Motorists, campers and hotel guests want fresh coffee without carrying a stove or hunting for a café. They need a small electric coffee percolator that works from a wall outlet and from a car's lighter socket, packs into a travel bag and is simple enough to use half awake. The user fills it with cold water and ground coffee, connects it, and pours when it has finished. It must stop by itself. Drips and steam are normal, but it is never immersed. No mistake in connecting it may put mains voltage on the low-voltage side or leave a live part within reach.

We expect to sell 50,000 a year. Cost ex works, with everything needed for both supplies, should stay under $15.

We are a small-appliance maker with press, tube, moulding, machining, welding, painting and assembly departments. Outside suppliers offer castings, forgings, plating, glass, rubber, springs, fasteners, electronics, and heating and switching components.

| Need | Target or limit |
|---|---|
| Brew size | 450 to 600 mL of water |
| Time for 600 mL from 20 °C | 10 min on mains, 30 min in a car |
| First water over the coffee, on mains | within 60 s |
| Coffee when it stops | 75 to 95 °C |
| Mains | 120 V, earthed NEMA 5-15 outlet |
| Car | 12 V, up to 14.4 V with the engine running; 21 mm lighter socket, centre positive, fused at 20 A |
| Packed size, without cords | 210 high × 180 long × 115 mm wide |
| Empty mass, without cords | 650 g at most |
| Handle | carries 30 N; 20 mm deep for fingers |
| Lid pull-off force | 5 to 20 N, wet or dry |
| Switched on empty | no danger, and usable again |
| Safety standard | UL 1082 |

The designer's answer:

**What the brief asks in numbers**

Heating 600 mL from 20 to 84 °C takes 0.6 × 4.19 × 64 = 161 kJ. Ten minutes on mains needs at least 270 W, and thirty minutes in a car at least 90 W, before losses. The car fuse caps the current at 20 A at 14.4 V. A full pot weighs about 12 N, so the 30 N handle load allows for a jerk. I size the handle for 40 N.

**1. One heater, two windings**

A single winding cannot serve both supplies: 29 ohms gives 497 W at 120 V but only 12²/29 = 5.0 W at 12 V. A converter would cost money and mass. I put two windings on one ceramic core: 29 ohms for mains and 0.87 ohms for the car. The second gives 165 W at 12 V and draws 14.4/0.87 = 16.6 A with the engine running.

**2. The cord chooses the winding**

A selector switch left in the wrong position would put 120 V across 0.87 ohms, or 138 A. Instead there are two cords and one keyed inlet with four pins: common, neutral, 12 V and earth. Each connector has contacts only for its own pins and covers the others. The pins stand inside a 17 mm shroud. The earth pin is 3 mm longer, so it makes first and breaks last.

**3. Heat a little water, not the whole pot**

A flat heater under the floor would warm everything together. In 60 s, 497 W gives 30 kJ, which lifts 600 mL by only 12 K. So the heater stands up in the water as a thimble, 28 mm across and 37 mm high, under a loose bell that traps about 23 mL. The thimble's side and top give about 33 cm², so its loading is 497/33 = 15 W/cm².

Steam drives the water up an 8 mm stem with a 6.4 mm bore. A 3 mm port refills the bell; its area is 7 mm² against the stem's 32 mm², which limits backflow. A valve would limit it further, but the cost aim favours a pump with no moving part. The price is a minimum fill: the stem's mouth is covered only from about 290 mL.

**4. A pot that fits the bag**

With an 80 mm bore, 600 mL plus the heater would need 124 mm under the basket and make the product about 217 mm high. A 98 mm bore with 97 mm under the basket holds π × 49² × 97 = 732 mL, less 23 mL for the thimble: about 710 mL. Total height is 190 mm.

The pot is 1 mm aluminium 3003. Its 47 cm³ of metal weighs about 130 g; the same wall in stainless steel would weigh 370 g and break the mass limit. Half-millimetre steel would pass on mass, but it conducts about a tenth as well, and the floor must carry heat to the thermostat. Aluminium also suits the cost aim.

**5. Sealing the heater through the floor**

The brass shell has a flange above the floor and a neck through it. A land under the flange, 1.6 mm deep, sits on bare metal beside a 2 mm silicone gasket. Metal contact therefore sets the squeeze at 20%, whatever the torque. An M5 bolt, swaged and brazed into the shell's top, pulls the land down. Below, a steel cap backs the floor, and an inner nut presses a disc spring flat with 600 to 700 N.

The same bolt carries the base on a second nut. The base comes off without disturbing the seal.

**6. Stopping, and being switched on empty**

The land, 328 mm² with heat-sink paste, leads heat into the floor. A snap-disc thermostat on the floor opens at 88 °C and stays open until its button is pressed. One that reset itself near 40 °C would start a pot left connected again once it had cooled, even empty and unwatched. The button, a 3 mm phenolic pin, passes through the base into a hollow 14 mm across. A fingertip reaches it there, but even tripped it stays 2.5 mm above the table. A keep-warm heater would add another circuit and cost.

If the contacts weld, a 167 °C fuse, held in an aluminium bracket clamped under the flange, cuts the current for good. Thermostat and fuse are rated 20 A because the car current passes through both.

**7. Lid, lip and handle**

The open lip vents the pot. The lid grips by eight sprung tongues with dimples reaching 0.25 mm past the bore. The lip spans 56° and the tongues stand 45° apart, so at least six bear however the lid is turned.

The handle is a phenolic loop on two M4 screws 69 mm apart. With 40 N at the grip, 44.5 mm from the wall, the lower screw is pulled with 40 × 44.5/69 = 26 N, while the upper end is pressed on the wall. The opening is 23 mm deep at its narrowest.

**Making 50,000 a year**

- Pot: three draws with the lip and stepped rim struck in the last, then trim, pierce and paint. Holes follow drawing; the floor is masked for earth and heat.
- Lid, skirt, basket, spreader, bell and cap: drawn sheet, one thickness each. The lid's rim is rolled and the skirt's dimples are struck afterwards.
- Stem, sleeve and knob neck: stock tube. Stem and sleeve are beaded, then flared through their sheets.
- Base, handle, knob and terminal plate: compression-moulded phenolic, with draft and no snaps. It insulates and does not soften near the heater. Handle and knob have moulded-in threaded inserts.
- Heater shell: cold-formed brass, nickel-plated after brazing.
- Centre bolt and pins: cold-headed, with rolled threads.
- Bracket: stamped and curled. Gasket: cut from flat sheet.
- Bought: heating element, bushings, thermostat, fuse, cord sets, studs, inserts, terminals, seals and fasteners.

**Assembly, mostly on the upturned pot**

1. Weld three studs and two key pins under the floor; paint. Screw on the handle with O-rings outside and sealing washers inside.
2. Swage and braze the bolt into the shell, plate it, cement in the element and add the gasket.
3. Paste the land and pass the heater through the floor. Fit bushings, bracket with fuse, cap and disc spring, and tighten the inner nut until the spring is flat. Test for leaks.
4. Fit the thermostat, wire the terminal plate and connect the earth.
5. Slide the base over plate, key pins and reset button and fit the outer nut. Test insulation and both powers.
6. Join stem to bell, sleeve to basket and skirt to lid. Fit the knob, then load pump, basket, spreader and lid.

**Check against the brief**

| Target | Verdict |
|---|---|
| 450 to 600 mL | Upper end met: about 710 mL fits below the basket. Perking at 450 mL to be tested |
| 10 and 30 min | To be tested; 5.4 and 16 min before losses and heating the metal |
| First water in 60 s | To be tested; estimated at 44 to 57 s. A 33 ohm winding would take 50 to 65 s and might miss; at 29 ohms, 497 W cuts 65 s to 65 × 435/497 = 57 s, but runs hotter when empty. With only 3 s to spare on an estimate, the first water must be timed with this winding |
| 75 to 95 °C | To be tested; estimated at 84 °C |
| Mains outlet | Met: earthed NEMA 5-15 plug |
| Car socket | Met on fit, with a plug for the 21 mm socket. Current is open: 16.6 A at 14.4 V is 83% of the 20 A fuse, where 75% is usual for long runs. If the warm fuse or plug fails its test, the winding must rise to 14.4/15 = 0.96 ohms. The cord is 14 AWG, rated 18 A; 16 AWG is rated only 13 A. Warming of the 14 AWG cord and the 16 AWG leads at that current to be tested |
| Packed size | Met: 190 × 162 × 103 mm, within 210 × 180 × 115 mm |
| 650 g | Met by estimate: about 540 g |
| Handle | 23 mm finger depth met, against 20 mm; 30 N to be tested, sized for 40 N |
| Lid, 5 to 20 N | Missed when clean and dry: estimated 21 to 34 N, against 5 to 19 N wet. Softer tongues alone would hold only 5 × 20/34 = 3 N wet, so the tongues must be softer and their dimples must also snap past a bead in the pot's bore, to be sized and tested |
| Switched on empty | To be tested with the 29 ohm winding, whose extra heat must neither open the fuse nor harm the gasket, which may peak near 225 °C; the thermostat should open in about a minute on mains, and the pot works again once it has cooled and the button is pressed |
| Connecting mistakes | Met: the one inlet takes one cord, so mains reaches neither the car cord nor across the 12 V winding. On mains the 12 V pin is at 120 V through the shared common, but the connector covers it, and live pins end 7.8 mm inside the shroud |
| Drips and steam | Insulation to be tested wet; the shroud sheds drips outside the base, and two 3 mm drains empty it |
| UL 1082 | To be tested |
| Under $15 | Not costed; the valveless pump, aluminium pot, shared heater body and lack of keep-warm serve it, but all parts and both cord sets must be priced before release |

I accept two more trade-offs. One or two small cups will not perk. If the fuse ever opens, the pot is finished. The button under the base must be pressed before each new brew, best while the pot is still empty. The brief has the user only fill, connect and pour, so this extra step stays open: the buyer must be asked, and hasn't answered yet.

**A lid that grips too hard**

The model that follows still has stiff tongues in a plain bore. They hold up release because the dry lid misses the brief's limit.

design.py (build123d, millimetres) builds the pieces and their assembly, and ends with product, the parts list, where each made piece names the folder of its shop programs. Its other words: bodies: what moves as one, the first standing still; joins: how the copies of a body hold; joints: a tree, each at 0 in the pose drawn; cables: drawn only; order: each copy with the way it comes from, and how far; show: about six seconds of the product at work; beside: lies by the product; carries: the load of its use; yearly: how many are made in a year; spec: the ratings, loads, sizes and flows of such a product.

FILE: design.py
"""Dual-voltage travel percolator: lip toward -y, handle and cord inlet toward +y."""
from math import cos, radians, sin, sqrt, tan

from build123d import *


DRAFT, CORE_DRAFT = 1, 0.5
PLAY, SLIP = 0.4, 0.2  # room across moulded fits, and across punched ones

# Pot
POT_R, POT_H, POT_T, POT_CORNER = 50, 125, 1, 5
BAND_H, BAND_STEP, BAND_RAMP = 5.2, 0.5, 0.7
LINES, LINE_STEP, LINE_RAMP = 2, 0.15, 0.2  # the band's fine grooves are steps that leave the die
LIP_OUT, LIP_FROM, LIP_SPREAD = 11.5, 7, 28  # reach at the rim, height where the crease fades, degrees to each side
NOSE_SPREAD, NOSE_SHARE = 1.5, 0.96  # where the round nose begins: degrees, share of the reach
POT_BORE_R = POT_R - POT_T

# Lid and knob
LID_R, LID_H, LID_SIDE, LID_T = 51.5, 14.3, 9, 0.8
DOME_R, DOME_KNEE, LID_EDGE, LID_TUCK = 170, 29, 3.5, 1.6
SKIRT_R, SKIRT_H, SKIRT_T, SKIRT_CORNER, SKIRT_TOP, SKIRT_BORE, SEAM_R = POT_BORE_R - 0.8, 19, 0.8, 2, 6, 92, 49.5
TONGUES, TONGUE_ANGLE, SLIT_W, SLIT_TOP = 8, 18, 1.2, 1  # six or more grip beside the lip, however the lid is turned
DIMPLE_R, DIMPLE_Z, DIMPLE_GRIP = 4.5, -13.8, 0.25  # each springs its tongue in with about 8 N
LID_GAP = 0.1  # room for paint and the rim's trim
KNOB_R, KNOB_FOOT_R, KNOB_SIDE, KNOB_H = 16.8, 14.8, 6.2, 9
NECK_D, NECK_T, NECK_H = 12, 0.8, 7.5
SPIGOT_L = NECK_H - 0.6  # short of the lid, so that the screw clamps the neck
SCREW_D, SCREW_L, SCREW_HOLE_D = 4, 8, 4.5
INSERT_D, INSERT_L, INSERT_THREAD = 6, 9, 8

# Handle
HANDLE_W, HANDLE_LOW, HANDLE_TOP = 16, 55, 145
HANDLE_REACH, HANDLE_RAKE, HANDLE_RISE, HANDLE_BAR = 50, 5, 10, 11
HANDLE_SCREWS_Z = (65, 134)
O_RING_CORD, POCKET_D, POCKET_H = 2, 11.2, 1.5  # an O-ring round each insert, squeezed 17 to 25%

# Base and cord inlet
BASE_R, BASE_H, BASE_EDGE = 46, 34, 1
BASE_T, RECESS_R, RECESS_MOUTH_R, RECESS_H = 2.5, 9, 13, 10.5
FEET, FOOT_D, FOOT_H, FOOT_CIRCLE_R = 6, 6, 1, 39  # they keep the drains clear of the table
DRAIN_D, DRAIN_CIRCLE_R, DRAIN_ANGLES = 3, 36, (-30, -150)
HOLLOW_R, HOLLOW_H = 7, 3  # here a fingertip reaches the reset button, but the table does not
POST_D, BASE_DRAW = 10, 0.4  # the outer nut springs base and floor together so far, about 120 N on the rim
KEY_X, FORK_W, FORK_DROP = 38, 9, 1.5  # two forks take the pot's key pins, and clear their feet
INLET_W, INLET_H, INLET_KEY, INLET_Z, SHROUD_T, SHROUD_L = 27, 20, 3, 17, 2.2, 17
PLATE_W, PLATE_H, PLATE_T, PLATE_Y = 37, 30.2, 4, 26
PIN_D, PIN_L, EARTH_PIN_L, PIN_TAIL = 3, 10, 13, 9  # earth makes first and breaks last
PIN_FLATS, PIN_COLLAR_T, PIN_SINK = 5.5, 1.2, 2  # a hexagon collar, sunk in the plate
PIN_X, PIN_Z, PIN_HOLE_D, PIN_NOSE = 6.5, 5, 3.2, 1
RING_T, BARREL_D, BARREL_X, BARREL_Z = 0.6, 3, 6, 8

# Heater and its clamp
SHELL_R, SHELL_H, SHELL_T, SHELL_TOP_T, SHELL_NECK = 14, 37, 2, 2.5, 5
LAND_R, FLANGE_R, FLANGE_EDGE, FLANGE_ROOT = 17.5, 21.5, 3.2, 5
FLOOR_HOLE_D = 2 * SHELL_R + PLAY
GASKET_D, GASKET_BORE, GASKET_T, GASKET_SET = 42.5, 35.5, 2, 1.6  # 40 Shore A, squeezed 20% by 350 N
BOLT_D, BOLT_L, BOLT_THREAD, BOLT_WIRE, BOLT_HOLE_D = 5, 65.5, 26, 4.5, 5.5
COLLAR_D, SWAGE_D, COLLAR_T = 8, 7.5, 1.5
CORE_R, CORE_PLAY = 11.8, 0.5
LEAD_R, LEAD_ANGLES, LEAD_D, LEAD_L = 8.7, (-90, -30, -150), 2.2, 17
BUSH_D, BUSH_L, BUSH_HEAD_D, BUSH_HEAD_T = 4.5, 4, 6, 12
CAP_R, CAP_RIM_R, CAP_H, CAP_T = 16.5, 22, 8, 1.5

# Thermostat, fuse and earth
STAT_Y, STAT_D, STAT_H, EAR_PITCH, EAR_T = -32, 16, 11, 24, 0.5  # KSD301 pattern
RESET_D, RESET_L = 3, 19.5  # tripped, the button comes out 1 mm and still clears the table by 2.5 mm
TAB_W, TAB_T, TAB_L, TAB_Y = 6.3, 0.8, 8, 4.5  # quick-connect tabs of IEC 61210
FLAG_T, FLAG_H, FLAG_REACH, FLAG_GRIP = 4.5, 12.5, 11, 0.08
STUD_L, STUD_FOOT_D, STUD_FOOT_T, POT_EARTH_AT = 8, 4.5, 0.8, (30, 14)  # ISO 13918 PT M3
EAR_DROP = STUD_FOOT_T + 0.1  # the nuts seat the ears on the studs' feet, which springs the pasted face onto the floor
BRACKET_W, BRACKET_T = 14, 1
FUSE_X, FUSE_D, FUSE_L, CURL, CURL_LEG = -26, 5, 40, 280, 1.2

# Fasteners
NUTS = {3: (5.5, 2.4), 5: (8, 4.7)}  # ISO 4032: across flats, height
WIDE_WASHERS = {4: (12, 4.3, 1), 5: (15, 5.3, 1.2)}  # DIN 9021: outside, bore, thickness
LOCK_WASHERS = {3: (6, 3.2, 0.4), 4: (8, 4.3, 0.5), 5: (10, 5.3, 0.6)}  # DIN 6798 A
SEALING_WASHER = (8, 4.1, 1)
DISC_SPRING = (12, 5.2, 0.6)  # pressed flat from 0.95 by 690 N

# Pump and basket
BELL_R, BELL_H, BELL_T, BELL_FOOT_R, PORT_D, PORT_Z = 17, 44, 0.6, 29, 3, 7
BELL_KNEE, BELL_MOUTH_R = 28, 24.5  # the thimble guides the bell before its mouth reaches the flange
PORT_X = BELL_MOUTH_R - (BELL_MOUTH_R - BELL_R) * PORT_Z / BELL_KNEE
STEM_D, STEM_L, SLEEVE_D, TUBE_T, BEAD_OUT = 8, 85, 10, 0.8, 1.6
SEAT_OUT, SEAT_H = 1.2, 1.5  # the bead that carries the basket
BASKET_R, BASKET_H, BASKET_T, BASKET_Z, HEM_W, HEM_H = 41.5, 25, 0.5, 132, 1.8, 2.5
SPREADER_R, SPREADER_RIM_R = BASKET_R - BASKET_T - 0.3, BASKET_R + HEM_W + BASKET_T
SPREADER_H, SPREADER_T, SPREADER_BORE = 5, 0.7, SLEEVE_D + 0.5
BASKET_HOLES = (1, range(3, 9), 4.5)  # diameter, rings and pitch
SPREADER_HOLES = (2.5, range(2, 5), 8.5)

# Cords
CONNECTOR_L, CAR_PLUG_R = 36, 12.5
PLUG_L, PLUG_T, GUARD_L = 26, 25, 10

# Heights in the product
FLOOR_Z = BASE_H + POT_T
RIM_Z = BASE_H + POT_H
LID_Z = RIM_Z + LID_GAP
CROWN_Z = LID_Z + LID_H
BASE_FLOOR_Z = FOOT_H + BASE_T
BOLT_Z = FLOOR_Z + SHELL_H - SHELL_TOP_T
BRACKET_Z = BASE_H - BRACKET_T
CAP_Z = BRACKET_Z - CAP_H
CORE_Z = CAP_Z + CAP_T + BUSH_HEAD_T + CORE_PLAY
POST_Z = CAP_Z - DISC_SPRING[-1] - NUTS[BOLT_D][-1] - BASE_DRAW
FUSE_Z = BRACKET_Z - FUSE_D / 2
STEM_Z = FLOOR_Z + BELL_H

UP = (Align.CENTER, Align.CENTER, Align.MIN)
DOWN = (Align.CENTER, Align.CENTER, Align.MAX)

# The cold-formed shell: (r, z, corner radius) round its section
SHELL_PATH = [(0, SHELL_H - SHELL_TOP_T), (SHELL_R - SHELL_T, SHELL_H - SHELL_TOP_T, 3), (SHELL_R - SHELL_T, -SHELL_NECK),
              (SHELL_R, -SHELL_NECK, 0.5), (SHELL_R, 0), (LAND_R, 0), (LAND_R, GASKET_SET), (FLANGE_R, GASKET_SET),
              (FLANGE_R, FLANGE_EDGE, 1), (SHELL_R, FLANGE_ROOT, 2), (SHELL_R, SHELL_H, 4.5), (0, SHELL_H)]

# Drawn pieces: (r, z, corner radius) along one face; the metal lies to its left
LID_PATH = [(SEAM_R, 0), (LID_R, 0, LID_TUCK), (LID_R, LID_SIDE, LID_EDGE), (DOME_KNEE, LID_H, DOME_R), (0, LID_H)]
CAP_PATH = [(0, 0), (CAP_R, 0, 4.5), (CAP_R, CAP_H - CAP_T, 1.5), (CAP_RIM_R, CAP_H - CAP_T)]
BELL_PATH = [(BELL_FOOT_R, BELL_T), (BELL_MOUTH_R, BELL_T, 2), (BELL_R, BELL_KNEE, 8), (BELL_R, BELL_H, 6), (0, BELL_H)]
BASKET_PATH = [(0, 0), (BASKET_R, 0, 4), (BASKET_R, BASKET_H - BASKET_T, 0.8),
               (BASKET_R + HEM_W, BASKET_H - BASKET_T, 0.8), (BASKET_R + HEM_W, BASKET_H - HEM_H)]
SPREADER_PATH = [(0, -SPREADER_H), (SPREADER_R, -SPREADER_H, 2), (SPREADER_R, 0, 1.2), (SPREADER_RIM_R, 0)]


def polar(r, angle):
    return r * cos(radians(angle)), r * sin(radians(angle))


def rounded_line(path):
    """A line through the points; a third number rounds that corner."""
    radii = [p[2] if len(p) > 2 else 0 for p in path[1:-1]]
    points = [p[:2] for p in path]
    with BuildLine(mode=Mode.PRIVATE) as line:
        FilletPolyline(points, radius=radii) if any(radii) else Polyline(points)
    return line.wire()


def turned(path):
    """The solid of revolution of an (r, z) outline."""
    with BuildPart() as solid:
        with BuildSketch(Plane.XZ):
            make_face([*rounded_line(path).edges(), Edge.make_line(path[-1], path[0])])
        revolve(axis=Axis.Z)
    return solid.part


def drawn(path, t):
    """A round sheet-metal wall of thickness t."""
    with BuildPart() as wall:
        with BuildSketch(Plane.XZ):
            make_face(rounded_line(path).offset_2d(t, side=Side.LEFT).edges())
        revolve(axis=Axis.Z)
    return wall.part


def perforation(rings, pitch):
    return [polar(n * pitch, 60 * k / n) for n in rings for k in range(6 * n)]


def pot_section(z, lip, grow):
    """The pot's outline at height z: a circle drawn out into a V with a round nose."""
    root = Vector(polar(POT_R, LIP_SPREAD - 90))
    cheek = Vector(polar(POT_R + NOSE_SHARE * lip, NOSE_SPREAD - 90))
    flank = Edge.make_tangent_arc(root, (root.Y, -root.X), cheek)
    right = [flank @ u + (flank % u).rotate(Axis.Z, 90) * grow for u in (0, 0.5, 1)]
    left = [Vector(-p.X, p.Y) for p in reversed(right)]
    with BuildSketch(Plane.XY.offset(z), mode=Mode.PRIVATE) as section:
        with BuildLine():
            ThreePointArc(right)
            TangentArc(right[-1], left[0], tangent=flank % 1)
            ThreePointArc(left)
            ThreePointArc(left[-1], (0, POT_R + grow), right[0])
        make_face()
    return section.sketch.face()


def pot_form(inset, height=POT_H):
    """The pot as a solid: its outside, or with an inset the room in it."""
    band = POT_H - BAND_H
    rows = [(LIP_FROM, 0, 0), (band - BAND_RAMP, LIP_OUT, 0), (band, LIP_OUT, BAND_STEP)]
    for k in range(1, LINES + 1):
        z, step = band + k * BAND_H / (LINES + 1), BAND_STEP + k * LINE_STEP
        rows += [(z - LINE_RAMP, LIP_OUT, step - LINE_STEP), (z, LIP_OUT, step)]
    rows.append((height, *rows[-1][1:]))
    with BuildPart() as form:
        extrude(pot_section(LIP_FROM, 0, -inset), LIP_FROM - inset, dir=(0, 0, -1))
        fillet(form.edges().group_by(Axis.Z)[0], POT_CORNER - inset)
        loft([pot_section(z, lip, step - inset) for z, lip, step in rows], ruled=True)
    return form.part


def make_pot():
    with BuildPart() as pot:
        add(pot_form(0))
        add(pot_form(POT_T, POT_H + 1), mode=Mode.SUBTRACT)
        Cylinder(FLOOR_HOLE_D / 2, POT_T, align=UP, mode=Mode.SUBTRACT)
        with Locations([(0, POT_R, z - BASE_H) for z in HANDLE_SCREWS_Z]):
            Cylinder(SCREW_HOLE_D / 2, 4 * POT_T, rotation=(90, 0, 0), mode=Mode.SUBTRACT)
    return pot.part


def make_lid():
    with BuildPart() as lid:
        add(drawn(LID_PATH, LID_T))
        Hole(SCREW_HOLE_D / 2)
    return lid.part


def skirt_form(inset, top=SKIRT_TOP):
    """The lid's skirt as a solid: its outside, or with an inset the room in it."""
    r, wide, low, step = SKIRT_R - inset, LID_R - LID_T - inset, inset - SKIRT_H, LID_T + inset
    return turned([(0, low), (r, low, SKIRT_CORNER - inset), (r, step, 0.8 + inset), (wide, step, 1.5 - inset), (wide, top), (0, top)])


# Two tongues face each of four sides, and are slit from there
SLITS = [side * polar(SKIRT_R, 180 / TONGUES + edge * TONGUE_ANGLE / 2)[1] for side in (-1, 1) for edge in (-1, 1)]


def make_lid_skirt(dimpled=True):
    """Its tongues press their dimples on the pot's bore, below the widened band."""
    with BuildPart() as skirt:  # seamed into the lid as a piece of its own
        for inset, mode in ((0, Mode.ADD), (SKIRT_T, Mode.SUBTRACT)):
            add(skirt_form(inset, SKIRT_TOP + inset), mode=mode)
            if dimpled:
                with Locations((0, 0, DIMPLE_Z)), PolarLocations(POT_BORE_R + DIMPLE_GRIP - DIMPLE_R, TONGUES, 180 / TONGUES):
                    Sphere(DIMPLE_R - inset, rotation=(0, 0, 180), mode=mode)
        Hole(SKIRT_BORE / 2)
        with BuildSketch(Plane.YZ, Plane.XZ), Locations([(u, -SLIT_TOP - SKIRT_H / 2) for u in SLITS]):
            SlotCenterToCenter(SKIRT_H, SLIT_W, rotation=90)
        extrude(amount=LID_R, both=True, mode=Mode.SUBTRACT)
    return skirt.part


def make_insert(tapped=True):
    with BuildPart() as insert:
        Cylinder(INSERT_D / 2 - 0.5, INSERT_L, align=UP)
        with Locations((0, 0, 0), (0, 0, INSERT_L * 2 / 3)):
            Cylinder(INSERT_D / 2, INSERT_L / 3, align=UP)  # knurled bands
        if tapped:
            Cylinder(SCREW_D / 2, INSERT_THREAD, align=UP, mode=Mode.SUBTRACT)
    return insert.part


def make_knob():
    with BuildPart() as knob:
        add(turned([(0, 0), (KNOB_FOOT_R, 0, 2), (KNOB_R, KNOB_SIDE, 1), (0, KNOB_H)]))
        with BuildSketch():
            Circle((NECK_D - PLAY) / 2 - NECK_T)  # spigot
        extrude(amount=-SPIGOT_L, taper=DRAFT)
        with Locations((0, 0, -SPIGOT_L)):
            add(make_insert(tapped=False), mode=Mode.SUBTRACT)
    return knob.part


def ring(outside, bore, height):
    with BuildPart() as part:
        Cylinder(outside / 2, height, align=UP)
        Hole(bore / 2)
    return part.part


def make_knob_neck():
    return ring(NECK_D, NECK_D - 2 * NECK_T, NECK_H)


def make_gasket():
    return ring(GASKET_D, GASKET_BORE, GASKET_T)


def on_wall(y):
    """Places on the axes of the handle screws, with z toward the handle."""
    return [Location((0, y, z), (-90, 0, 0)) for z in HANDLE_SCREWS_Z]


def handle_loop():
    """An angular loop, drafted both ways from its middle plane."""
    far, low, bar = POT_R + HANDLE_REACH, HANDLE_LOW + HANDLE_RISE, HANDLE_BAR
    outside = [(POT_R - 2, HANDLE_LOW), (far - HANDLE_RAKE, low), (far, HANDLE_TOP), (POT_R - 2, HANDLE_TOP)]
    opening = [(POT_R + bar, HANDLE_LOW + bar + 3), (far - HANDLE_RAKE - bar, low + bar - 2),
               (far - bar, HANDLE_TOP - bar), (POT_R + bar, HANDLE_TOP - bar)]
    with BuildPart() as loop:
        with BuildSketch(Plane.YZ) as sketch:
            Polygon(outside, align=None)
            fillet(sketch.vertices().sort_by(Axis.X)[2:], 5)
        extrude(amount=HANDLE_W / 2, taper=2 * DRAFT)
        with BuildSketch(Plane.YZ) as sketch:
            Polygon(opening, align=None)
            fillet(sketch.vertices(), 4)
        extrude(amount=HANDLE_W / 2, taper=-2 * DRAFT, mode=Mode.SUBTRACT)
        fillet(loop.edges().group_by(Axis.X)[-1].filter_by(lambda e: e.center().Y > POT_R), 2)
        mirror(about=Plane.YZ)
    return loop.part


def make_handle():
    with BuildPart() as handle:
        add(handle_loop())
        Cylinder(POT_R, RIM_Z, align=UP, mode=Mode.SUBTRACT)  # saddle
        with Locations(on_wall(POT_R)):
            add(make_insert(tapped=False), mode=Mode.SUBTRACT)
            Cylinder(POCKET_D / 2, 2 * POCKET_H, mode=Mode.SUBTRACT)
    return handle.part


def inlet_outline(inset):
    """Two cut corners let a connector in one way only."""
    with BuildSketch(mode=Mode.PRIVATE) as outline:
        Rectangle(INLET_W - 2 * inset, INLET_H - 2 * inset)
        chamfer(outline.vertices().group_by(Axis.Y)[0], INLET_KEY)
        fillet(outline.vertices(), 1)
    return outline.sketch


def base_outside():
    foot_r = BASE_R - (BASE_H - FOOT_H) * tan(radians(DRAFT))
    with BuildPart() as outside:
        add(turned([(0, RECESS_H), (RECESS_R, RECESS_H, 1), (RECESS_MOUTH_R, FOOT_H, 3), (foot_r, FOOT_H, BASE_EDGE),
                    (BASE_R, BASE_H), (0, BASE_H)]))
        with PolarLocations(FOOT_CIRCLE_R, FEET):
            Cone(FOOT_D / 2, FOOT_D / 2 + FOOT_H, FOOT_H, align=UP)
    return outside.part


def base_room():
    """The hollow of the base, with the inlet's notch, the terminal plate's slot, the forks and the holes in the floor."""
    bore_r, deep = BASE_R - BASE_T, BASE_H - BASE_FLOOR_Z
    sill = INLET_Z - (INLET_H + PLAY) / 2 - SHROUD_T
    floor = Plane.XY.offset(BASE_FLOOR_Z)
    front, inner = (Align.CENTER, Align.MIN), (Align.MIN, Align.CENTER)
    with BuildPart() as room:
        add(turned([(0, POST_Z), (POST_D / 2, POST_Z), (POST_D / 2 + 0.3, RECESS_H + BASE_T, 1),
                    (RECESS_R + 1.5, RECESS_H + BASE_T, 3), (RECESS_MOUTH_R + 1.5, BASE_FLOOR_Z, 1),
                    (bore_r - deep * tan(radians(DRAFT)), BASE_FLOOR_Z, 1), (bore_r, BASE_H), (0, BASE_H)]))
        with BuildSketch(floor), Locations((0, PLATE_Y - BASE_T)):  # housing of the inlet
            Rectangle(PLATE_W + 2 * BASE_T + 1, BASE_R / 2, align=front)
        extrude(amount=deep, taper=CORE_DRAFT, mode=Mode.SUBTRACT)
        with BuildSketch(floor), Locations((0, PLATE_Y - PLAY / 2)):
            Rectangle(PLATE_W + PLAY, PLATE_T + PLAY, align=front)
        extrude(amount=deep, taper=-CORE_DRAFT)
        with BuildSketch(Plane.XY.offset(sill)), Locations((0, PLATE_Y - 2 * BASE_T)):
            Rectangle(INLET_W + 2 * SHROUD_T + PLAY, BASE_R, align=front)
        extrude(amount=BASE_H - sill, taper=-CORE_DRAFT)
        with BuildSketch(floor), PolarLocations(KEY_X - PIN_D, 2):  # forks
            Rectangle(BASE_R / 2, FORK_W, align=inner)
        extrude(amount=deep - FORK_DROP, taper=CORE_DRAFT, mode=Mode.SUBTRACT)
        with BuildSketch(Plane.XY.offset(BASE_H - STUD_L - 1)), PolarLocations(KEY_X - 2 * PIN_D, 2):
            Rectangle(3 * PIN_D, PIN_D + PLAY, align=inner)
        extrude(amount=STUD_L, taper=-DRAFT)
        with Locations((0, 0, RECESS_H)):
            Cone(BOLT_HOLE_D / 2, (BOLT_HOLE_D + SLIP) / 2, POST_Z - RECESS_H, align=UP)
        with Locations([(*polar(DRAIN_CIRCLE_R, angle), FOOT_H) for angle in DRAIN_ANGLES]):  # drains, well clear of live parts
            Cylinder(DRAIN_D / 2, BASE_T, align=UP)
        with Locations((0, STAT_Y, BASE_FLOOR_Z)):  # boss over the reset button's hollow
            Cone(HOLLOW_R + 1, HOLLOW_R + 0.5, HOLLOW_H, align=UP, mode=Mode.SUBTRACT)
        with Locations((0, STAT_Y, FOOT_H)):
            Cone(HOLLOW_R, HOLLOW_R - HOLLOW_H, HOLLOW_H, align=UP)
            Cylinder((RESET_D + 1) / 2, HOLLOW_H + 2 * BASE_T, align=UP)
    return room.part


def make_base():
    with BuildPart() as base:
        add(base_outside())
        add(base_room(), mode=Mode.SUBTRACT)
    return base.part


def collar_pockets():
    with BuildPart() as pockets:
        with BuildSketch(), GridLocations(2 * PIN_X, 2 * PIN_Z, 2, 2):
            RegularPolygon((PIN_FLATS + PLAY) / 2, 6, major_radius=False)
        extrude(amount=PIN_SINK, taper=2 * DRAFT)
    return pockets.part

def make_terminal_plate():
    """The inlet: its shroud, shut all round, guides the connector and sheds drips outside the base."""
    with BuildPart() as plate:
        with BuildSketch(), Locations((0, BASE_FLOOR_Z + PLATE_H / 2 - INLET_Z)):
            RectangleRounded(PLATE_W, PLATE_H, 1.5)
        extrude(amount=PLATE_T, taper=DRAFT)
        with BuildSketch():
            RectangleRounded(INLET_W + 2 * SHROUD_T, INLET_H + 2 * SHROUD_T, 1.5)
        extrude(amount=-SHROUD_L, taper=DRAFT)
        with BuildSketch():
            add(inlet_outline(0))
        extrude(amount=-SHROUD_L, taper=-CORE_DRAFT, mode=Mode.SUBTRACT)
        for size in ((INLET_W - 2, 1.6), (1.6, INLET_H - 1)):  # barriers between the terminals
            with BuildSketch(Plane.XY.offset(PLATE_T)):
                Rectangle(*size)
            extrude(amount=4, taper=DRAFT)
        add(collar_pockets(), mode=Mode.SUBTRACT)
        with GridLocations(2 * PIN_X, 2 * PIN_Z, 2, 2):
            Hole(PIN_HOLE_D / 2)
    return plate.part


def make_terminal_pin(length=PIN_L):
    with BuildPart() as pin:
        Cylinder(PIN_D / 2, PIN_COLLAR_T + length, align=DOWN)
        fillet(pin.edges().sort_by(Axis.Z)[0], PIN_NOSE)
        with BuildSketch():
            RegularPolygon(PIN_FLATS / 2, 6, major_radius=False)
        extrude(amount=-PIN_COLLAR_T)
        Cylinder(PIN_D / 2, PIN_TAIL, align=UP)  # M3
    return pin.part


def make_earth_pin():
    return make_terminal_pin(EARTH_PIN_L)


def make_heater_shell():
    """A thimble under the pump's bell. Its neck passes through the floor, between element and gasket.
    The land under its flange is clamped on the bare floor: it sets the gasket's squeeze and leads the heat to both cut-outs."""
    with BuildPart() as shell:
        add(turned(SHELL_PATH))
        Hole((BOLT_WIRE + SLIP) / 2)
    return shell.part

def make_centre_bolt():
    """Swaged into the shell's top, it pulls the flange onto the floor and also carries the base."""
    with BuildPart() as bolt:
        Cylinder(COLLAR_D / 2, COLLAR_T, align=DOWN)
        with Locations((0, 0, SHELL_TOP_T)):
            Cylinder(SWAGE_D / 2, COLLAR_T, align=UP)
        fillet(bolt.edges().sort_by(Axis.Z)[-1], 1)
        with Locations((0, 0, -COLLAR_T - BOLT_L)):
            Cylinder(BOLT_WIRE / 2, BOLT_L + COLLAR_T + SHELL_TOP_T, align=UP)
            Cylinder(BOLT_D / 2, BOLT_THREAD, align=UP)  # M5
    return bolt.part


LEADS = [polar(LEAD_R, angle) for angle in LEAD_ANGLES]  # common, 120 V, 12 V


def make_clamp_cap():
    """It fits over the shell's neck, and its rim backs bracket and floor right under the gasket."""
    with BuildPart() as cap:
        add(drawn(CAP_PATH, CAP_T))
        Hole(BOLT_HOLE_D / 2)
        with Locations(LEADS):
            Hole((BUSH_D + SLIP) / 2)
    return cap.part


def bracket_outline(end):
    """A disc with a tab that reaches to x = end."""
    with BuildSketch(mode=Mode.PRIVATE) as outline:
        Circle(CAP_RIM_R)
        Rectangle(-end, BRACKET_W, align=(Align.MAX, Align.CENTER))
        fillet(outline.vertices().group_by(Axis.X)[1], 1)
    return outline.sketch


def make_bracket():
    """Clamped under the heater's flange, it leads the heat to the fuse and is curled round it."""
    with BuildPart() as bracket:
        extrude(bracket_outline(FUSE_X), BRACKET_T)
        end, fuse = bracket.faces().sort_by(Axis.X)[0], Axis((FUSE_X, 0, BRACKET_T + FUSE_D / 2), (0, 1, 0))
        revolve(end, fuse, CURL)
        extrude(end.rotate(fuse, CURL), CURL_LEG)
        Hole(FLOOR_HOLE_D / 2)
    return bracket.part


def make_pump_bell():
    """It traps a little water round the heater; the port refills it after each perk."""
    with BuildPart() as bell:
        add(drawn(BELL_PATH, BELL_T))
        Hole((STEM_D + SLIP) / 2)
        with Locations((PORT_X, 0, PORT_Z)):
            Cylinder(PORT_D / 2, PORT_D, rotation=(0, 90, 0), mode=Mode.SUBTRACT)
    return bell.part


def swaged_tube(d, length, sheet):
    """A tube with a folded bead on top of a sheet, at z = 0, and a flare under it."""
    r = d / 2 + BEAD_OUT
    with BuildPart() as tube:
        Cylinder(r, 2 * TUBE_T, align=UP)
        fillet(tube.edges().filter_by(GeomType.CIRCLE), 0.6)
        with Locations((0, 0, -sheet)):
            Cylinder(r, TUBE_T, align=DOWN)
            Cylinder(d / 2, sheet + length, align=UP)
        Hole(d / 2 - TUBE_T)
    return tube.part


def make_stem():
    gap = (SLEEVE_D - STEM_D) / 2 - TUBE_T
    z = BASKET_Z - TUBE_T - STEM_Z - SEAT_H * (1 - gap / SEAT_OUT)
    with BuildPart() as stem:
        add(swaged_tube(STEM_D, STEM_L, BELL_T))
        for r, mode in ((STEM_D / 2, Mode.ADD), (STEM_D / 2 - TUBE_T, Mode.SUBTRACT)):
            add(turned([(r, z - SEAT_H), (r + SEAT_OUT, z, 0.8), (r, z + SEAT_H)]), mode=mode)
    return stem.part


def make_basket_sleeve():
    return swaged_tube(SLEEVE_D, BASKET_H, BASKET_T)


def perforated(path, t, bore, holes):
    d, rings, pitch = holes
    with BuildPart() as dish:
        add(drawn(path, t))
        Hole(bore / 2)
        with Locations(perforation(rings, pitch)):
            Hole(d / 2)
    return dish.part


def make_basket():
    return perforated(BASKET_PATH, BASKET_T, SLEEVE_D + SLIP, BASKET_HOLES)


def make_spreader():
    return perforated(SPREADER_PATH, SPREADER_T, SPREADER_BORE, SPREADER_HOLES)


# Bought parts

def make_element():
    with BuildPart() as element:
        Cylinder(CORE_R, BOLT_Z - COLLAR_T - CORE_PLAY - CORE_Z, align=UP)
        chamfer(element.edges().sort_by(Axis.Z)[-1], 1)
        Hole(BOLT_HOLE_D / 2)
        with Locations(LEADS):
            Cylinder(LEAD_D / 2, LEAD_L, align=DOWN)
    return element.part


def make_bushing():
    with BuildPart() as bushing:
        Cylinder(BUSH_HEAD_D / 2, BUSH_HEAD_T, align=UP)
        Cylinder(BUSH_D / 2, BUSH_L, align=DOWN)
        Hole((LEAD_D + PLAY) / 2)
    return bushing.part


def make_thermostat():
    with BuildPart() as thermostat:
        Cylinder(STAT_D / 2, STAT_H, align=DOWN)
        Cylinder(RESET_D / 2, STAT_H + RESET_L, align=DOWN)  # reset button, between the receptacles
        with BuildSketch(Plane.XY.offset(-EAR_DROP)):
            Circle(STAT_D / 2 + 1)
            SlotCenterToCenter(EAR_PITCH, 7)
            with GridLocations(EAR_PITCH, 0, 2, 1):
                Circle((PIN_D + PLAY) / 2, mode=Mode.SUBTRACT)
        extrude(amount=-EAR_T)
        with GridLocations(0, 2 * TAB_Y, 1, 2):
            Box(TAB_W, TAB_T, STAT_H + TAB_L, align=DOWN)
    return thermostat.part


def make_receptacle():
    with BuildPart() as flag:
        Box(TAB_W + 3, FLAG_T, FLAG_H, align=DOWN)
        with Locations((0, 0, -FLAG_H)):
            Box(FLAG_REACH, FLAG_T, FLAG_T, align=(Align.MIN, Align.CENTER, Align.MIN))
        fillet(flag.edges().filter_by(Axis.X).group_by(Axis.Z)[0], 1.5)
        Box(TAB_W, TAB_T - FLAG_GRIP, TAB_L, align=DOWN, mode=Mode.SUBTRACT)
    return flag.part


def make_weld_stud():
    with BuildPart() as stud:
        Cylinder(STUD_FOOT_D / 2, STUD_FOOT_T, align=UP)
        Cylinder(PIN_D / 2, STUD_L, align=UP)
    return stud.part


def make_fuse():
    with BuildPart() as fuse:  # its sleeve also covers both crimps
        Cylinder(FUSE_D / 2, FUSE_L)
    return fuse.part


def make_ring_terminal():
    knee = BARREL_X - BARREL_D / 2
    with BuildPart() as terminal:
        Cylinder(PIN_D, RING_T, align=UP)
        Box(knee, 2, RING_T, align=(Align.MIN, Align.CENTER, Align.MIN))
        Hole(PIN_HOLE_D / 2)
        with Locations((knee, 0)):
            Box(RING_T, 2, BARREL_Z, align=UP)
        with Locations((BARREL_X, 0, BARREL_Z)):
            Cylinder(BARREL_D / 2, 5, align=DOWN)
    return terminal.part


def make_screw(d, length):
    head_d, head_h = 8, 3.1  # ISO 7045 M4
    with BuildPart() as screw:
        Cylinder(head_d / 2, head_h, align=UP)
        fillet(screw.edges().sort_by(Axis.Z)[-1], head_h / 2)
        Cylinder(d / 2, length, align=DOWN)
        with Locations((0, 0, head_h)), PolarLocations(0, 2, angular_range=180):
            Box(d, d / 4, head_h, mode=Mode.SUBTRACT)
    return screw.part


def make_nut(d):
    flats, height = NUTS[d]
    with BuildPart() as nut:
        with BuildSketch():
            RegularPolygon(flats / 2, 6, major_radius=False)
        extrude(amount=height)
        Hole(d / 2)
    return nut.part


def cord_guard():
    return Rot(-90, 0, 0) * Solid.make_cone(6, 4, GUARD_L)


def make_connector():
    with BuildPart() as connector:
        with BuildSketch(Plane.XZ):
            add(inlet_outline(PLAY / 2))
        extrude(amount=-CONNECTOR_L)
        with Locations((0, CONNECTOR_L, 0)):
            add(cord_guard())
        with BuildSketch(Plane.XZ):
            with GridLocations(2 * PIN_X, 2 * PIN_Z, 2, 2):
                Circle((PIN_D + PLAY) / 2)
        extrude(amount=-EARTH_PIN_L - 1, mode=Mode.SUBTRACT)
    return connector.part


def make_mains_plug():
    with BuildPart() as plug:
        for y, width, height in ((0, 25, PLUG_T), (4, 25, PLUG_T), (6, 22, 22), (PLUG_L, 16, 14)):
            with BuildSketch(Plane.XZ.offset(-y)):
                RectangleRounded(width, height, 3)
        loft(ruled=True)
        with Locations((0, PLUG_L, 0)):
            add(cord_guard())
        with Locations((0, 0, -5)), GridLocations(12.7, 0, 2, 1):  # NEMA 5-15 blades
            Box(1.5, 17, 6.35, align=(Align.CENTER, Align.MAX, Align.CENTER))
        with Locations((0, 0, 6.9)):  # NEMA 5-15 earth pin
            Cylinder(4.75 / 2, 21, rotation=(90, 0, 0), align=UP)
    return plug.part


def make_car_plug():
    with BuildPart() as plug:  # for the 21 mm lighter socket of SAE J563, centre positive
        add(turned([(0, 0), (4, 0), (6, GUARD_L), (CAR_PLUG_R, 16, 3), (CAR_PLUG_R, 40, 1), (10.3, 40), (10.3, 70, 3),
                    (5, 76), (2.5, 76), (2.5, 82, 2), (0, 82)]))
        with BuildSketch(Plane.XZ), Locations((0, 58)):  # side contacts
            Ellipse(12, 16)
        extrude(amount=2, both=True)
    return plug.part


def facing_down(z, x=0, y=0, turn=0):
    return Location((x, y, z), (180, 0, turn))


def beyond(places, part):
    """The places moved on by the thickness of a washer or nut."""
    return [place * Pos(Z=part[-1]) for place in places]


# Terminals: common, neutral, 12 V, earth. Each ring lies between two nuts, so no plastic carries its pressure.
TERMINALS = [Location((x, PLATE_Y, INLET_Z + z), (90, 0, 0 if x > 0 else 180))
             for z in (PIN_Z, -PIN_Z) for x in (-PIN_X, PIN_X)]
PINS = [place * Pos(Z=PIN_SINK - PLATE_T) for place in TERMINALS]
EARTH_STUD = facing_down(BASE_H, *POT_EARTH_AT, turn=90)
STAT_STUDS = [facing_down(BASE_H, side * EAR_PITCH / 2, STAT_Y, turn=90) for side in (-1, 1)]
RINGS = [*beyond(TERMINALS, NUTS[3]), EARTH_STUD * Pos(Z=STUD_FOOT_T)]
FLAGS = [Location((0, STAT_Y, BASE_H - STAT_H), (0, 0, turn)) * Pos(Y=TAB_Y) for turn in (180, 0)]

# Seats of the washers and nuts, by thread size
KNOB_SEAT, CAP_SEAT, BASE_SEAT = facing_down(CROWN_Z - LID_T), facing_down(CAP_Z), facing_down(RECESS_H)
WALL_SEATS = [place * Rot(X=180) for place in on_wall(sqrt(POT_BORE_R ** 2 - (SEALING_WASHER[0] / 2) ** 2))]
LOCKS = {3: [at * Pos(Z=RING_T) for at in RINGS] + [at * Pos(Z=EAR_DROP + EAR_T) for at in STAT_STUDS],
         4: beyond([KNOB_SEAT], WIDE_WASHERS[4]),
         5: beyond([BASE_SEAT], WIDE_WASHERS[5])}
LOCKED = {d: beyond(places, LOCK_WASHERS[d]) for d, places in LOCKS.items()}

CONNECTOR_AT = Pos(0, PLATE_Y + PLATE_T, INLET_Z)
PLUG_AT = Location((-58, 250, PLUG_T / 2), (0, 0, 150))
CAR_CONNECTOR_AT = Pos(66, 120, (INLET_H - PLAY) / 2)
CAR_PLUG_AT = Location((30, 195, CAR_PLUG_R), (90, 0, 0))

if __name__ == "__main__":
    insert, stud, screw, bushing = make_insert(), make_weld_stud(), make_screw(SCREW_D, SCREW_L), make_bushing()
    o_ring = Torus((INSERT_D + O_RING_CORD) / 2, O_RING_CORD / 2)
    lock = {d: ring(*sizes) for d, sizes in LOCK_WASHERS.items()}
    pin, small_nut, nut, terminal = make_terminal_pin(), make_nut(PIN_D), make_nut(BOLT_D), make_ring_terminal()
    assembly = Compound(children=[
        Location() * make_base(),  # Base-1
        Pos(Z=BASE_H) * make_pot(),  # Pot-1
        Location() * make_handle(),  # Handle-1
        Pos(Z=LID_Z) * make_lid(),  # Lid-1
        Pos(Z=LID_Z) * make_lid_skirt(),  # Lid skirt-1
        Pos(Z=CROWN_Z) * make_knob_neck(),  # Knob neck-1
        Pos(Z=CROWN_Z + NECK_H) * make_knob(),  # Knob-1
        *[place * insert for place in on_wall(POT_R) + [Pos(Z=CROWN_Z + NECK_H - SPIGOT_L)]],  # Insert
        *[place * o_ring for place in on_wall(POT_R + POCKET_H / 2)],  # O-ring
        KNOB_SEAT * ring(*WIDE_WASHERS[4]),  # Knob washer-1
        *[place * lock[4] for place in LOCKS[4]],  # Screw lock washer
        *[place * ring(*SEALING_WASHER) for place in WALL_SEATS],  # Sealing washer
        *[place * screw for place in beyond(WALL_SEATS, SEALING_WASHER) + LOCKED[4]],  # Screw
        Pos(Z=FLOOR_Z) * make_gasket(),  # Gasket-1
        Pos(Z=FLOOR_Z) * make_heater_shell(),  # Heater shell-1
        Pos(Z=BOLT_Z) * make_centre_bolt(),  # Centre bolt-1
        Pos(Z=CORE_Z) * make_element(),  # Heating element-1
        *[Pos(x, y, CAP_Z + CAP_T) * bushing for x, y in LEADS],  # Lead bushing
        Pos(Z=CAP_Z) * make_clamp_cap(),  # Clamp cap-1
        facing_down(BASE_H) * make_bracket(),  # Bracket-1
        *[place * stud for place in (EARTH_STUD, *STAT_STUDS)],  # Weld stud
        *[facing_down(BASE_H, side * KEY_X) * stud for side in (-1, 1)],  # Key pin
        Pos(0, STAT_Y, BASE_H) * make_thermostat(),  # Thermostat-1
        *[place * make_receptacle() for place in FLAGS],  # Flag receptacle
        Location((FUSE_X, 0, FUSE_Z), (90, 0, 0)) * make_fuse(),  # Thermal fuse-1
        CAP_SEAT * ring(*DISC_SPRING),  # Disc spring-1
        BASE_SEAT * ring(*WIDE_WASHERS[5]),  # Washer-1
        *[place * lock[5] for place in LOCKS[5]],  # Centre lock washer
        *[place * nut for place in beyond([CAP_SEAT], DISC_SPRING) + LOCKED[5]],  # Centre nut
        Location((0, PLATE_Y + PLATE_T, INLET_Z), (90, 0, 0)) * make_terminal_plate(),  # Terminal plate-1
        *[place * pin for place in PINS[:-1]],  # Terminal pin
        PINS[-1] * make_earth_pin(),  # Earth pin-1
        *[place * lock[3] for place in LOCKS[3]],  # Lock washer
        *[place * small_nut for place in LOCKED[3] + TERMINALS],  # Terminal nut
        *[place * terminal for place in RINGS],  # Ring terminal
        Pos(Z=FLOOR_Z) * make_pump_bell(),  # Pump bell-1
        Pos(Z=STEM_Z) * make_stem(),  # Stem-1
        Pos(Z=BASKET_Z) * make_basket(),  # Basket-1
        Pos(Z=BASKET_Z + BASKET_T) * make_basket_sleeve(),  # Basket sleeve-1
        Pos(Z=BASKET_Z + BASKET_H) * make_spreader(),  # Spreader-1
        CONNECTOR_AT * make_connector(),  # Mains connector-1
        PLUG_AT * make_mains_plug(),  # Mains plug-1
        CAR_CONNECTOR_AT * make_connector(),  # Car connector-1
        CAR_PLUG_AT * make_car_plug(),  # Car plug-1
    ])


def copies(name, *numbers):
    return [f"{name}-{n}" for n in numbers]


def put(names, way=None, travel=30):
    step = {"put": [names] if isinstance(names, str) else names}
    return {**step, "from": way, "travel": travel} if way else step


def made(folder, material, finish, **more):
    return {"folder": folder, "material": material, "finish": finish, **more}


def lift_out(body, on, at, way, travel, **after):
    """A body that only lies or sticks on another, and is taken off by hand."""
    return {"name": body, "type": "slide", "on": on, "moves": body, "at": at, "axis": way, "range": [0, travel],
            "loose": True, "after": after}


def lead(colour, *points):
    """A glass-sleeved 16 AWG lead in the base, through (point, direction) pairs."""
    return {"d": LEAD_D, "finish": f"{colour} glass-fibre sleeve", "through": [["pot", list(p), way] for p, way in points]}


def flat_cord(body, cores, d, start, *points):
    """A flat cord of cores side by side, 3.5 mm for 16 AWG or 3.9 mm for 14 AWG, from the connector on that body."""
    route = [(body, start, BACK)] + [("pot", p, way) for p, way in points]
    shifts = [Vector(1.5, 0, 1.5) * (k - (cores - 1) / 2) for k in range(cores)]
    return [{"d": d, "finish": "black rubber", "through": [[on, list(shift + p), way] for on, p, way in route]} for shift in shifts]


ABOVE, BELOW, FRONT, BACK, LEFT, RIGHT = [0, 0, 1], [0, 0, -1], [0, -1, 0], [0, 1, 0], [-1, 0, 0], [1, 0, 0]
ALUMINIUM, ALMOND, BROWN = "aluminium 3003-H14", "#d9e0cf paint", "#2c140b plastic"
STAINLESS = {"material": "stainless steel 304", "finish": "stainless steel"}
PIN_THREAD = [{"male": True, "d": PIN_D, "pitch": 0.5, "from": [0, 0, 1], "to": [0, 0, PIN_TAIL]}]
COMMON, NEUTRAL, LOW_VOLT, EARTH, POT_EARTH = [(at * Pos(BARREL_X, 0, BARREL_Z)).position for at in RINGS]
COMMON_END, MAINS_END, CAR_END = [(x, y, CORE_Z - LEAD_L) for x, y in LEADS]
FUSE_IN, FUSE_OUT = [(FUSE_X, side * FUSE_L / 2, FUSE_Z) for side in (1, -1)]
STAT_IN, STAT_OUT = [(at * Pos(FLAG_REACH, 0, FLAG_T / 2 - FLAG_H)).position for at in FLAGS]
WELDED = copies("Weld stud", 1, 2, 3) + copies("Key pin", 1, 2)
LID_LIFT = 200

product = {
    "name": "Dual-voltage travel percolator",
    "yearly": 50000,
    "pieces": {
        "Base": made("base", "bakelite", BROWN),
        "Pot": made("pot", ALUMINIUM, ALMOND, inside="aluminium"),
        "Handle": made("handle", "bakelite", BROWN),
        "Lid": made("lid", ALUMINIUM, ALMOND, inside="aluminium", set=True),
        "Lid skirt": made("lid_skirt", ALUMINIUM, "aluminium", flexible=True),
        "Knob neck": made("knob_neck", "aluminium 6063-T6", "#2e2e30 anodised aluminium"),
        "Knob": made("knob", "bakelite", BROWN),
        "Gasket": made("gasket", "silicone", "#b5483a rubber"),
        "Heater shell": made("heater_shell", "brass C260", "nickel"),
        "Centre bolt": made("centre_bolt", "stainless steel 304", "stainless steel", set=True),
        "Clamp cap": made("clamp_cap", "steel DC01", "zinc steel"),
        "Bracket": made("bracket", ALUMINIUM, "aluminium"),
        "Terminal plate": made("terminal_plate", "bakelite", "black plastic"),
        "Terminal pin": made("terminal_pin", "brass C260", "nickel", threads=PIN_THREAD),
        "Earth pin": made("earth_pin", "brass C260", "nickel", threads=PIN_THREAD),
        "Pump bell": made("pump_bell", ALUMINIUM, "aluminium"),
        "Stem": made("stem", ALUMINIUM, "aluminium", set=True),  # beaded before fitting, only flared after
        "Basket": made("basket", ALUMINIUM, "aluminium"),
        "Basket sleeve": made("basket_sleeve", ALUMINIUM, "aluminium", set=True),  # beaded before fitting too
        "Spreader": made("spreader", ALUMINIUM, "aluminium"),
        "Heating element": {"bought": "ceramic-core heating element, two windings: 120 V 497 W (29 ohm), 12 V 165 W (0.87 ohm), "
                                      "with three flexible glass-sleeved leads welded on inside",
                            "material": "ceramic", "finish": "white ceramic", "grams": 34},
        "Lead bushing": {"bought": "steatite shoulder bushing 4.5 x 2.6", "material": "ceramic", "finish": "white ceramic", "grams": 0.9},
        # Run dry on mains, the thermostat opens within a minute and the gasket may peak near 225 C; the fuse backs it up
        "Thermostat": {"bought": "manual-reset snap-disc thermostat, silver contacts, opens 88 C, 19.5 mm phenolic button, "
                                 "125 V AC or 15 V DC 20 A", "finish": "black plastic", "grams": 5},

        "Flag receptacle": {"bought": "insulated flag crimp terminal, push-on 6.3 x 0.8, 16 AWG", "material": "brass",
                            "finish": "nickel", "grams": 1.2},
        "Thermal fuse": {"bought": "thermal fuse 167 C, 250 V 20 A, with crimped-on leads, in a glass sleeve",
                         "finish": "white plastic", "grams": 2},
        "Weld stud": {"bought": "capacitor-discharge weld stud M3 x 8, AlMg3", "material": "aluminium 5052-H32",
                      "finish": "aluminium", "grams": 0.17,
                      "threads": [{"male": True, "d": PIN_D, "pitch": 0.5, "from": [0, 0, STUD_FOOT_T], "to": [0, 0, STUD_L]}]},
        "Key pin": {"bought": "plain weld pin ISO 13918 UT 3 x 8, AlMg3", "material": "aluminium 5052-H32",
                    "finish": "aluminium", "grams": 0.17},
        "Ring terminal": {"bought": "angled crimp ring terminal M3, 16 AWG", "material": "copper", "finish": "nickel", "grams": 0.5},
        # Each connector is moulded to this inlet and comes on its cord with the plug; over unused pins it is blind
        "Mains connector": {"bought": "keyed connector of the mains cord set, 125 V 10 A: common, neutral and earth contacts",
                            "finish": "black plastic", "grams": 20},
        "Mains plug": {"bought": "NEMA 5-15 plug of the mains cord set, 125 V", "finish": "black plastic", "grams": 20},
        "Car connector": {"bought": "keyed connector of the 14 AWG car cord set, 12 V 20 A: common and low-voltage contacts",
                          "finish": "black plastic", "grams": 20},
        "Car plug": {"bought": "lighter plug of the car cord set, 12 V, fused at 20 A", "finish": "black plastic", "grams": 25},
        "Insert": {"bought": "blind knurled mould-in insert M4 x 9", **STAINLESS, "grams": 1,
                   "threads": [{"male": False, "d": SCREW_D, "pitch": 0.7, "from": [0, 0, 0], "to": [0, 0, INSERT_THREAD]}]},
        "Screw": {"bought": "ISO7045 M4x8", **STAINLESS},
        "Centre nut": {"bought": "ISO4032 M5"},
        "Disc spring": {"bought": "disc spring washer DIN 2093 12 x 5.2 x 0.6, 0.95 high", "material": "spring steel",
                        "finish": "blackened steel", "grams": 0.45},
        "Sealing washer": {"bought": "bonded sealing washer M4, stainless with a silicone lip", **STAINLESS, "grams": 0.25},
        "O-ring": {"bought": "ORING 6x2", "material": "silicone", "finish": "#b5483a rubber"},
        "Washer": {"bought": "wide washer DIN 9021 5.3", "material": "steel", "finish": "zinc steel", "grams": 1.5},
        "Knob washer": {"bought": "wide washer DIN 9021 4.3", **STAINLESS, "grams": 0.8},
        "Lock washer": {"bought": "toothed lock washer DIN 6798 A 3.2", **STAINLESS},
        "Screw lock washer": {"bought": "toothed lock washer DIN 6798 A 4.3", **STAINLESS},
        "Centre lock washer": {"bought": "toothed lock washer DIN 6798 A 5.3", **STAINLESS},

        "Terminal nut": {"bought": "ISO4032 M3", "material": "brass", "finish": "nickel"},
    },
    "bodies": {
        "pot": ["Base-1", "Pot-1"],
        "lid": ["Lid-1", "Lid skirt-1", "Knob neck-1", "Knob-1", "Insert-3", "Knob washer-1", "Screw lock washer-1", "Screw-3"],
        "pump": ["Pump bell-1", "Stem-1"],
        "basket": ["Basket-1", "Basket sleeve-1"],
        "spreader": ["Spreader-1"],
        "connector": ["Mains connector-1"],
    },
    "joins": [
        ["Handle-1", "Insert-1", "overmould"], ["Handle-1", "Insert-2", "overmould"], ["Knob-1", "Insert-3", "overmould"],
        ["Centre bolt-1", "Heater shell-1", "stake"], ["Stem-1", "Pump bell-1", "stake"], ["Basket sleeve-1", "Basket-1", "stake"],
        ["Centre bolt-1", "Heater shell-1", "solder"],  # a cadmium-free silver braze (650 C), by torch, seals the swage
        ["Heating element-1", "Heater shell-1", "glue"],  # refractory cement
        *[[stud, "Pot-1", "weld"] for stud in WELDED],  # stud welds, which leave the floor whole
        ["Lid-1", "Lid skirt-1", "crimp"],
        ["Bracket-1", "Thermal fuse-1", "crimp"],
        *[[flag, "Thermostat-1", "press"] for flag in copies("Flag receptacle", 1, 2)],  # pushed onto the tabs
    ],
    "joints": [
        # The lid sticks by its tongues and the connector by its sprung contacts; the others only rest
        lift_out("lid", "pot", [0, 0, RIM_Z], ABOVE, LID_LIFT),
        lift_out("spreader", "basket", [0, 0, BASKET_Z + BASKET_H], ABOVE, 20, lid=LID_LIFT),
        lift_out("basket", "pump", [0, 0, BASKET_Z], ABOVE, 35, lid=LID_LIFT),
        lift_out("pump", "pot", [0, 0, FLOOR_Z], ABOVE, POT_H, lid=LID_LIFT),
        lift_out("connector", "pot", list(CONNECTOR_AT.position), BACK, 30),
    ],
    "cables": [
        # Common pin, fuse, thermostat, both windings; back by the neutral pin on mains, by the low-voltage pin in a car
        # Element and fuse come with their leads, which run without a splice to the rings and receptacles
        lead("black", (COMMON, FRONT), ((-19, 9, 20), LEFT), ((-26, 18, 18), BACK), ((-26.5, 27, 24), ABOVE), (FUSE_IN, FRONT)),
        lead("black", (FUSE_OUT, FRONT), ((-25, -28, 22), [0.2, -0.4, -1]), (STAT_IN, RIGHT)),
        lead("black", (STAT_OUT, RIGHT), ((24, -22, 11), BACK), ((10, -15, 13), LEFT), (COMMON_END, ABOVE)),
        lead("white", (MAINS_END, BELOW), ((16, -9, 17), RIGHT), ((24, -3, 18), BACK), ((16, 6, 20), [-1, 1, 0.2]), (NEUTRAL, BACK)),
        lead("red", (CAR_END, BELOW), ((-16, -9, 16), LEFT), ((-24, -3, 12), BACK), ((-16, 6, 12), [1, 1, 0]), (LOW_VOLT, BACK)),
        # The heater is earthed from the pot, through its land and through the cap
        lead("green", (EARTH, FRONT), ((21, 7, 10), RIGHT), (POT_EARTH, ABOVE)),
        *flat_cord("connector", 3, 3.5, (CONNECTOR_AT * Pos(Y=CONNECTOR_L + GUARD_L)).position,
                   ((-27, 92, 4), LEFT), ((-42, 90, 20), ABOVE), ((-42, 90, 72), ABOVE), ((-15, 116, 78), BACK),
                   ((-45, 130, 71), LEFT), ((-100, 130, 61), LEFT), ((-120, 126, 72), ABOVE), ((-98, 121, 80), [1, 0, -0.3]),
                   ((-42, 121, 64), RIGHT), ((-12, 140, 70), [0, 1, 1]), ((-45, 150, 79), LEFT), ((-75, 155, 60), [-1, 0, -0.2]),
                   ((-125, 165, 35), BELOW), ((PLUG_AT * Pos(Y=PLUG_L + GUARD_L - 1)).position, [0.6, 1, 0])),
        *flat_cord("pot", 2, 3.9, (CAR_CONNECTOR_AT * Pos(Y=CONNECTOR_L + GUARD_L)).position,
                   ((70, 205, 3), BACK), ((50, 232, 3), LEFT), (CAR_PLUG_AT.position, FRONT)),
    ],
    "beside": ["Car connector-1", "Car plug-1"],
    "order": [
        put("Pot-1"),
        put(WELDED, BELOW),
        # The inserts of handle and knob go in at the mould
        {"group": "handle", "steps": [put(copies("Insert", 1, 2)), put("Handle-1", BACK), put(copies("O-ring", 1, 2), FRONT)]},
        put("@handle", BACK),
        put(copies("Sealing washer", 1, 2), FRONT, 15),
        put(copies("Screw", 1, 2), FRONT, 15),  # with thread lock and a right-angle driver
        {"group": "heater", "steps": [
            put("Heater shell-1"), put("Centre bolt-1", BELOW, 50), put("Heating element-1", BELOW, 70), put("Gasket-1", BELOW, 40)]},
        put("@heater", ABOVE, 160),  # with heat-sink paste on its land
        put(copies("Lead bushing", 1, 2, 3), BELOW, 40),
        {"group": "bracket", "steps": [put("Bracket-1"), put("Thermal fuse-1", BACK)]},
        # The inner nut is tightened until the disc spring lies flat
        *[put(name, BELOW, 35) for name in ("@bracket", "Clamp cap-1", "Disc spring-1", "Centre nut-1", "Thermostat-1", "Ring terminal-5")],
        *[put(copies(name, 5, 6, 7), BELOW) for name in ("Lock washer", "Terminal nut")],
        put(copies("Flag receptacle", 1, 2), BELOW),
        {"group": "inlet", "steps": [
            put("Terminal plate-1"), put([*copies("Terminal pin", 1, 2, 3), "Earth pin-1"], BACK),
            put(copies("Terminal nut", 8, 9, 10, 11), FRONT),
            *[put(copies(name, 1, 2, 3, 4), FRONT) for name in ("Ring terminal", "Lock washer", "Terminal nut")]]},
        put("@inlet", BELOW, 35),  # wired on the upturned pot; the base's slots then slide over the plate
        *[put(name, BELOW, 35) for name in ("Base-1", "Washer-1", "Centre lock washer-1", "Centre nut-2")],
        {"group": "pump", "steps": [put("Pump bell-1"), put("Stem-1", ABOVE)]},
        put("@pump", ABOVE, 130),
        {"group": "basket", "steps": [put("Basket-1"), put("Basket sleeve-1", ABOVE)]},
        put("@basket", ABOVE, 40),
        put("Spreader-1", ABOVE),
        {"group": "knob", "steps": [put("Insert-3"), put("Knob-1", ABOVE)]},
        {"group": "lid", "steps": [
            put("Lid skirt-1"), put("Lid-1", ABOVE), put("Knob neck-1", ABOVE), put("@knob", ABOVE),
            put("Knob washer-1", BELOW), put("Screw lock washer-1", BELOW), put("Screw-3", BELOW, 35)]},
        put("@lid", ABOVE),
        put("Mains connector-1", BACK),
        put(["Mains plug-1", "Car connector-1", "Car plug-1"], ABOVE),
    ],
    "show": [
        {"move": {"connector": 30}, "seconds": 0.5},
        {"move": {"lid": LID_LIFT}, "seconds": 1},
        {"move": {"pump": POT_H, "basket": 35, "spreader": 20}, "seconds": 1.5},
        {"move": {"pump": 0, "basket": 0, "spreader": 0}, "seconds": 1.5},
        {"move": {"lid": 0}, "seconds": 1},
        {"move": {"connector": 0}, "seconds": 0.5},
    ],
    "carries": [{"on": ["Pot-1"], "newtons": 7}],  # a full pot of water
    "spec": {  # rated on mains; in a car it takes 165 W at 12 V
        "volts": 120, "watts": 497, "size": [None, None, 190], "hot": {"Heating element-1": 325, "Heater shell-1": 117},
        "loads": [{"on": "Handle-1", "newtons": 40, "way": ABOVE}],
        "flows": [
            {"of": "water", "bar": 0.02, "in": [PORT_X, 0, FLOOR_Z + PORT_Z], "out": [0, 0, STEM_Z + STEM_L - 1], "bore": 2.5},
            {"of": "water", "bar": 0.02, "in": [0, -BELL_FOOT_R, STEM_Z], "out": [0, -POT_R - LIP_OUT / 2, RIM_Z - 1], "bore": 5}],
    },
}
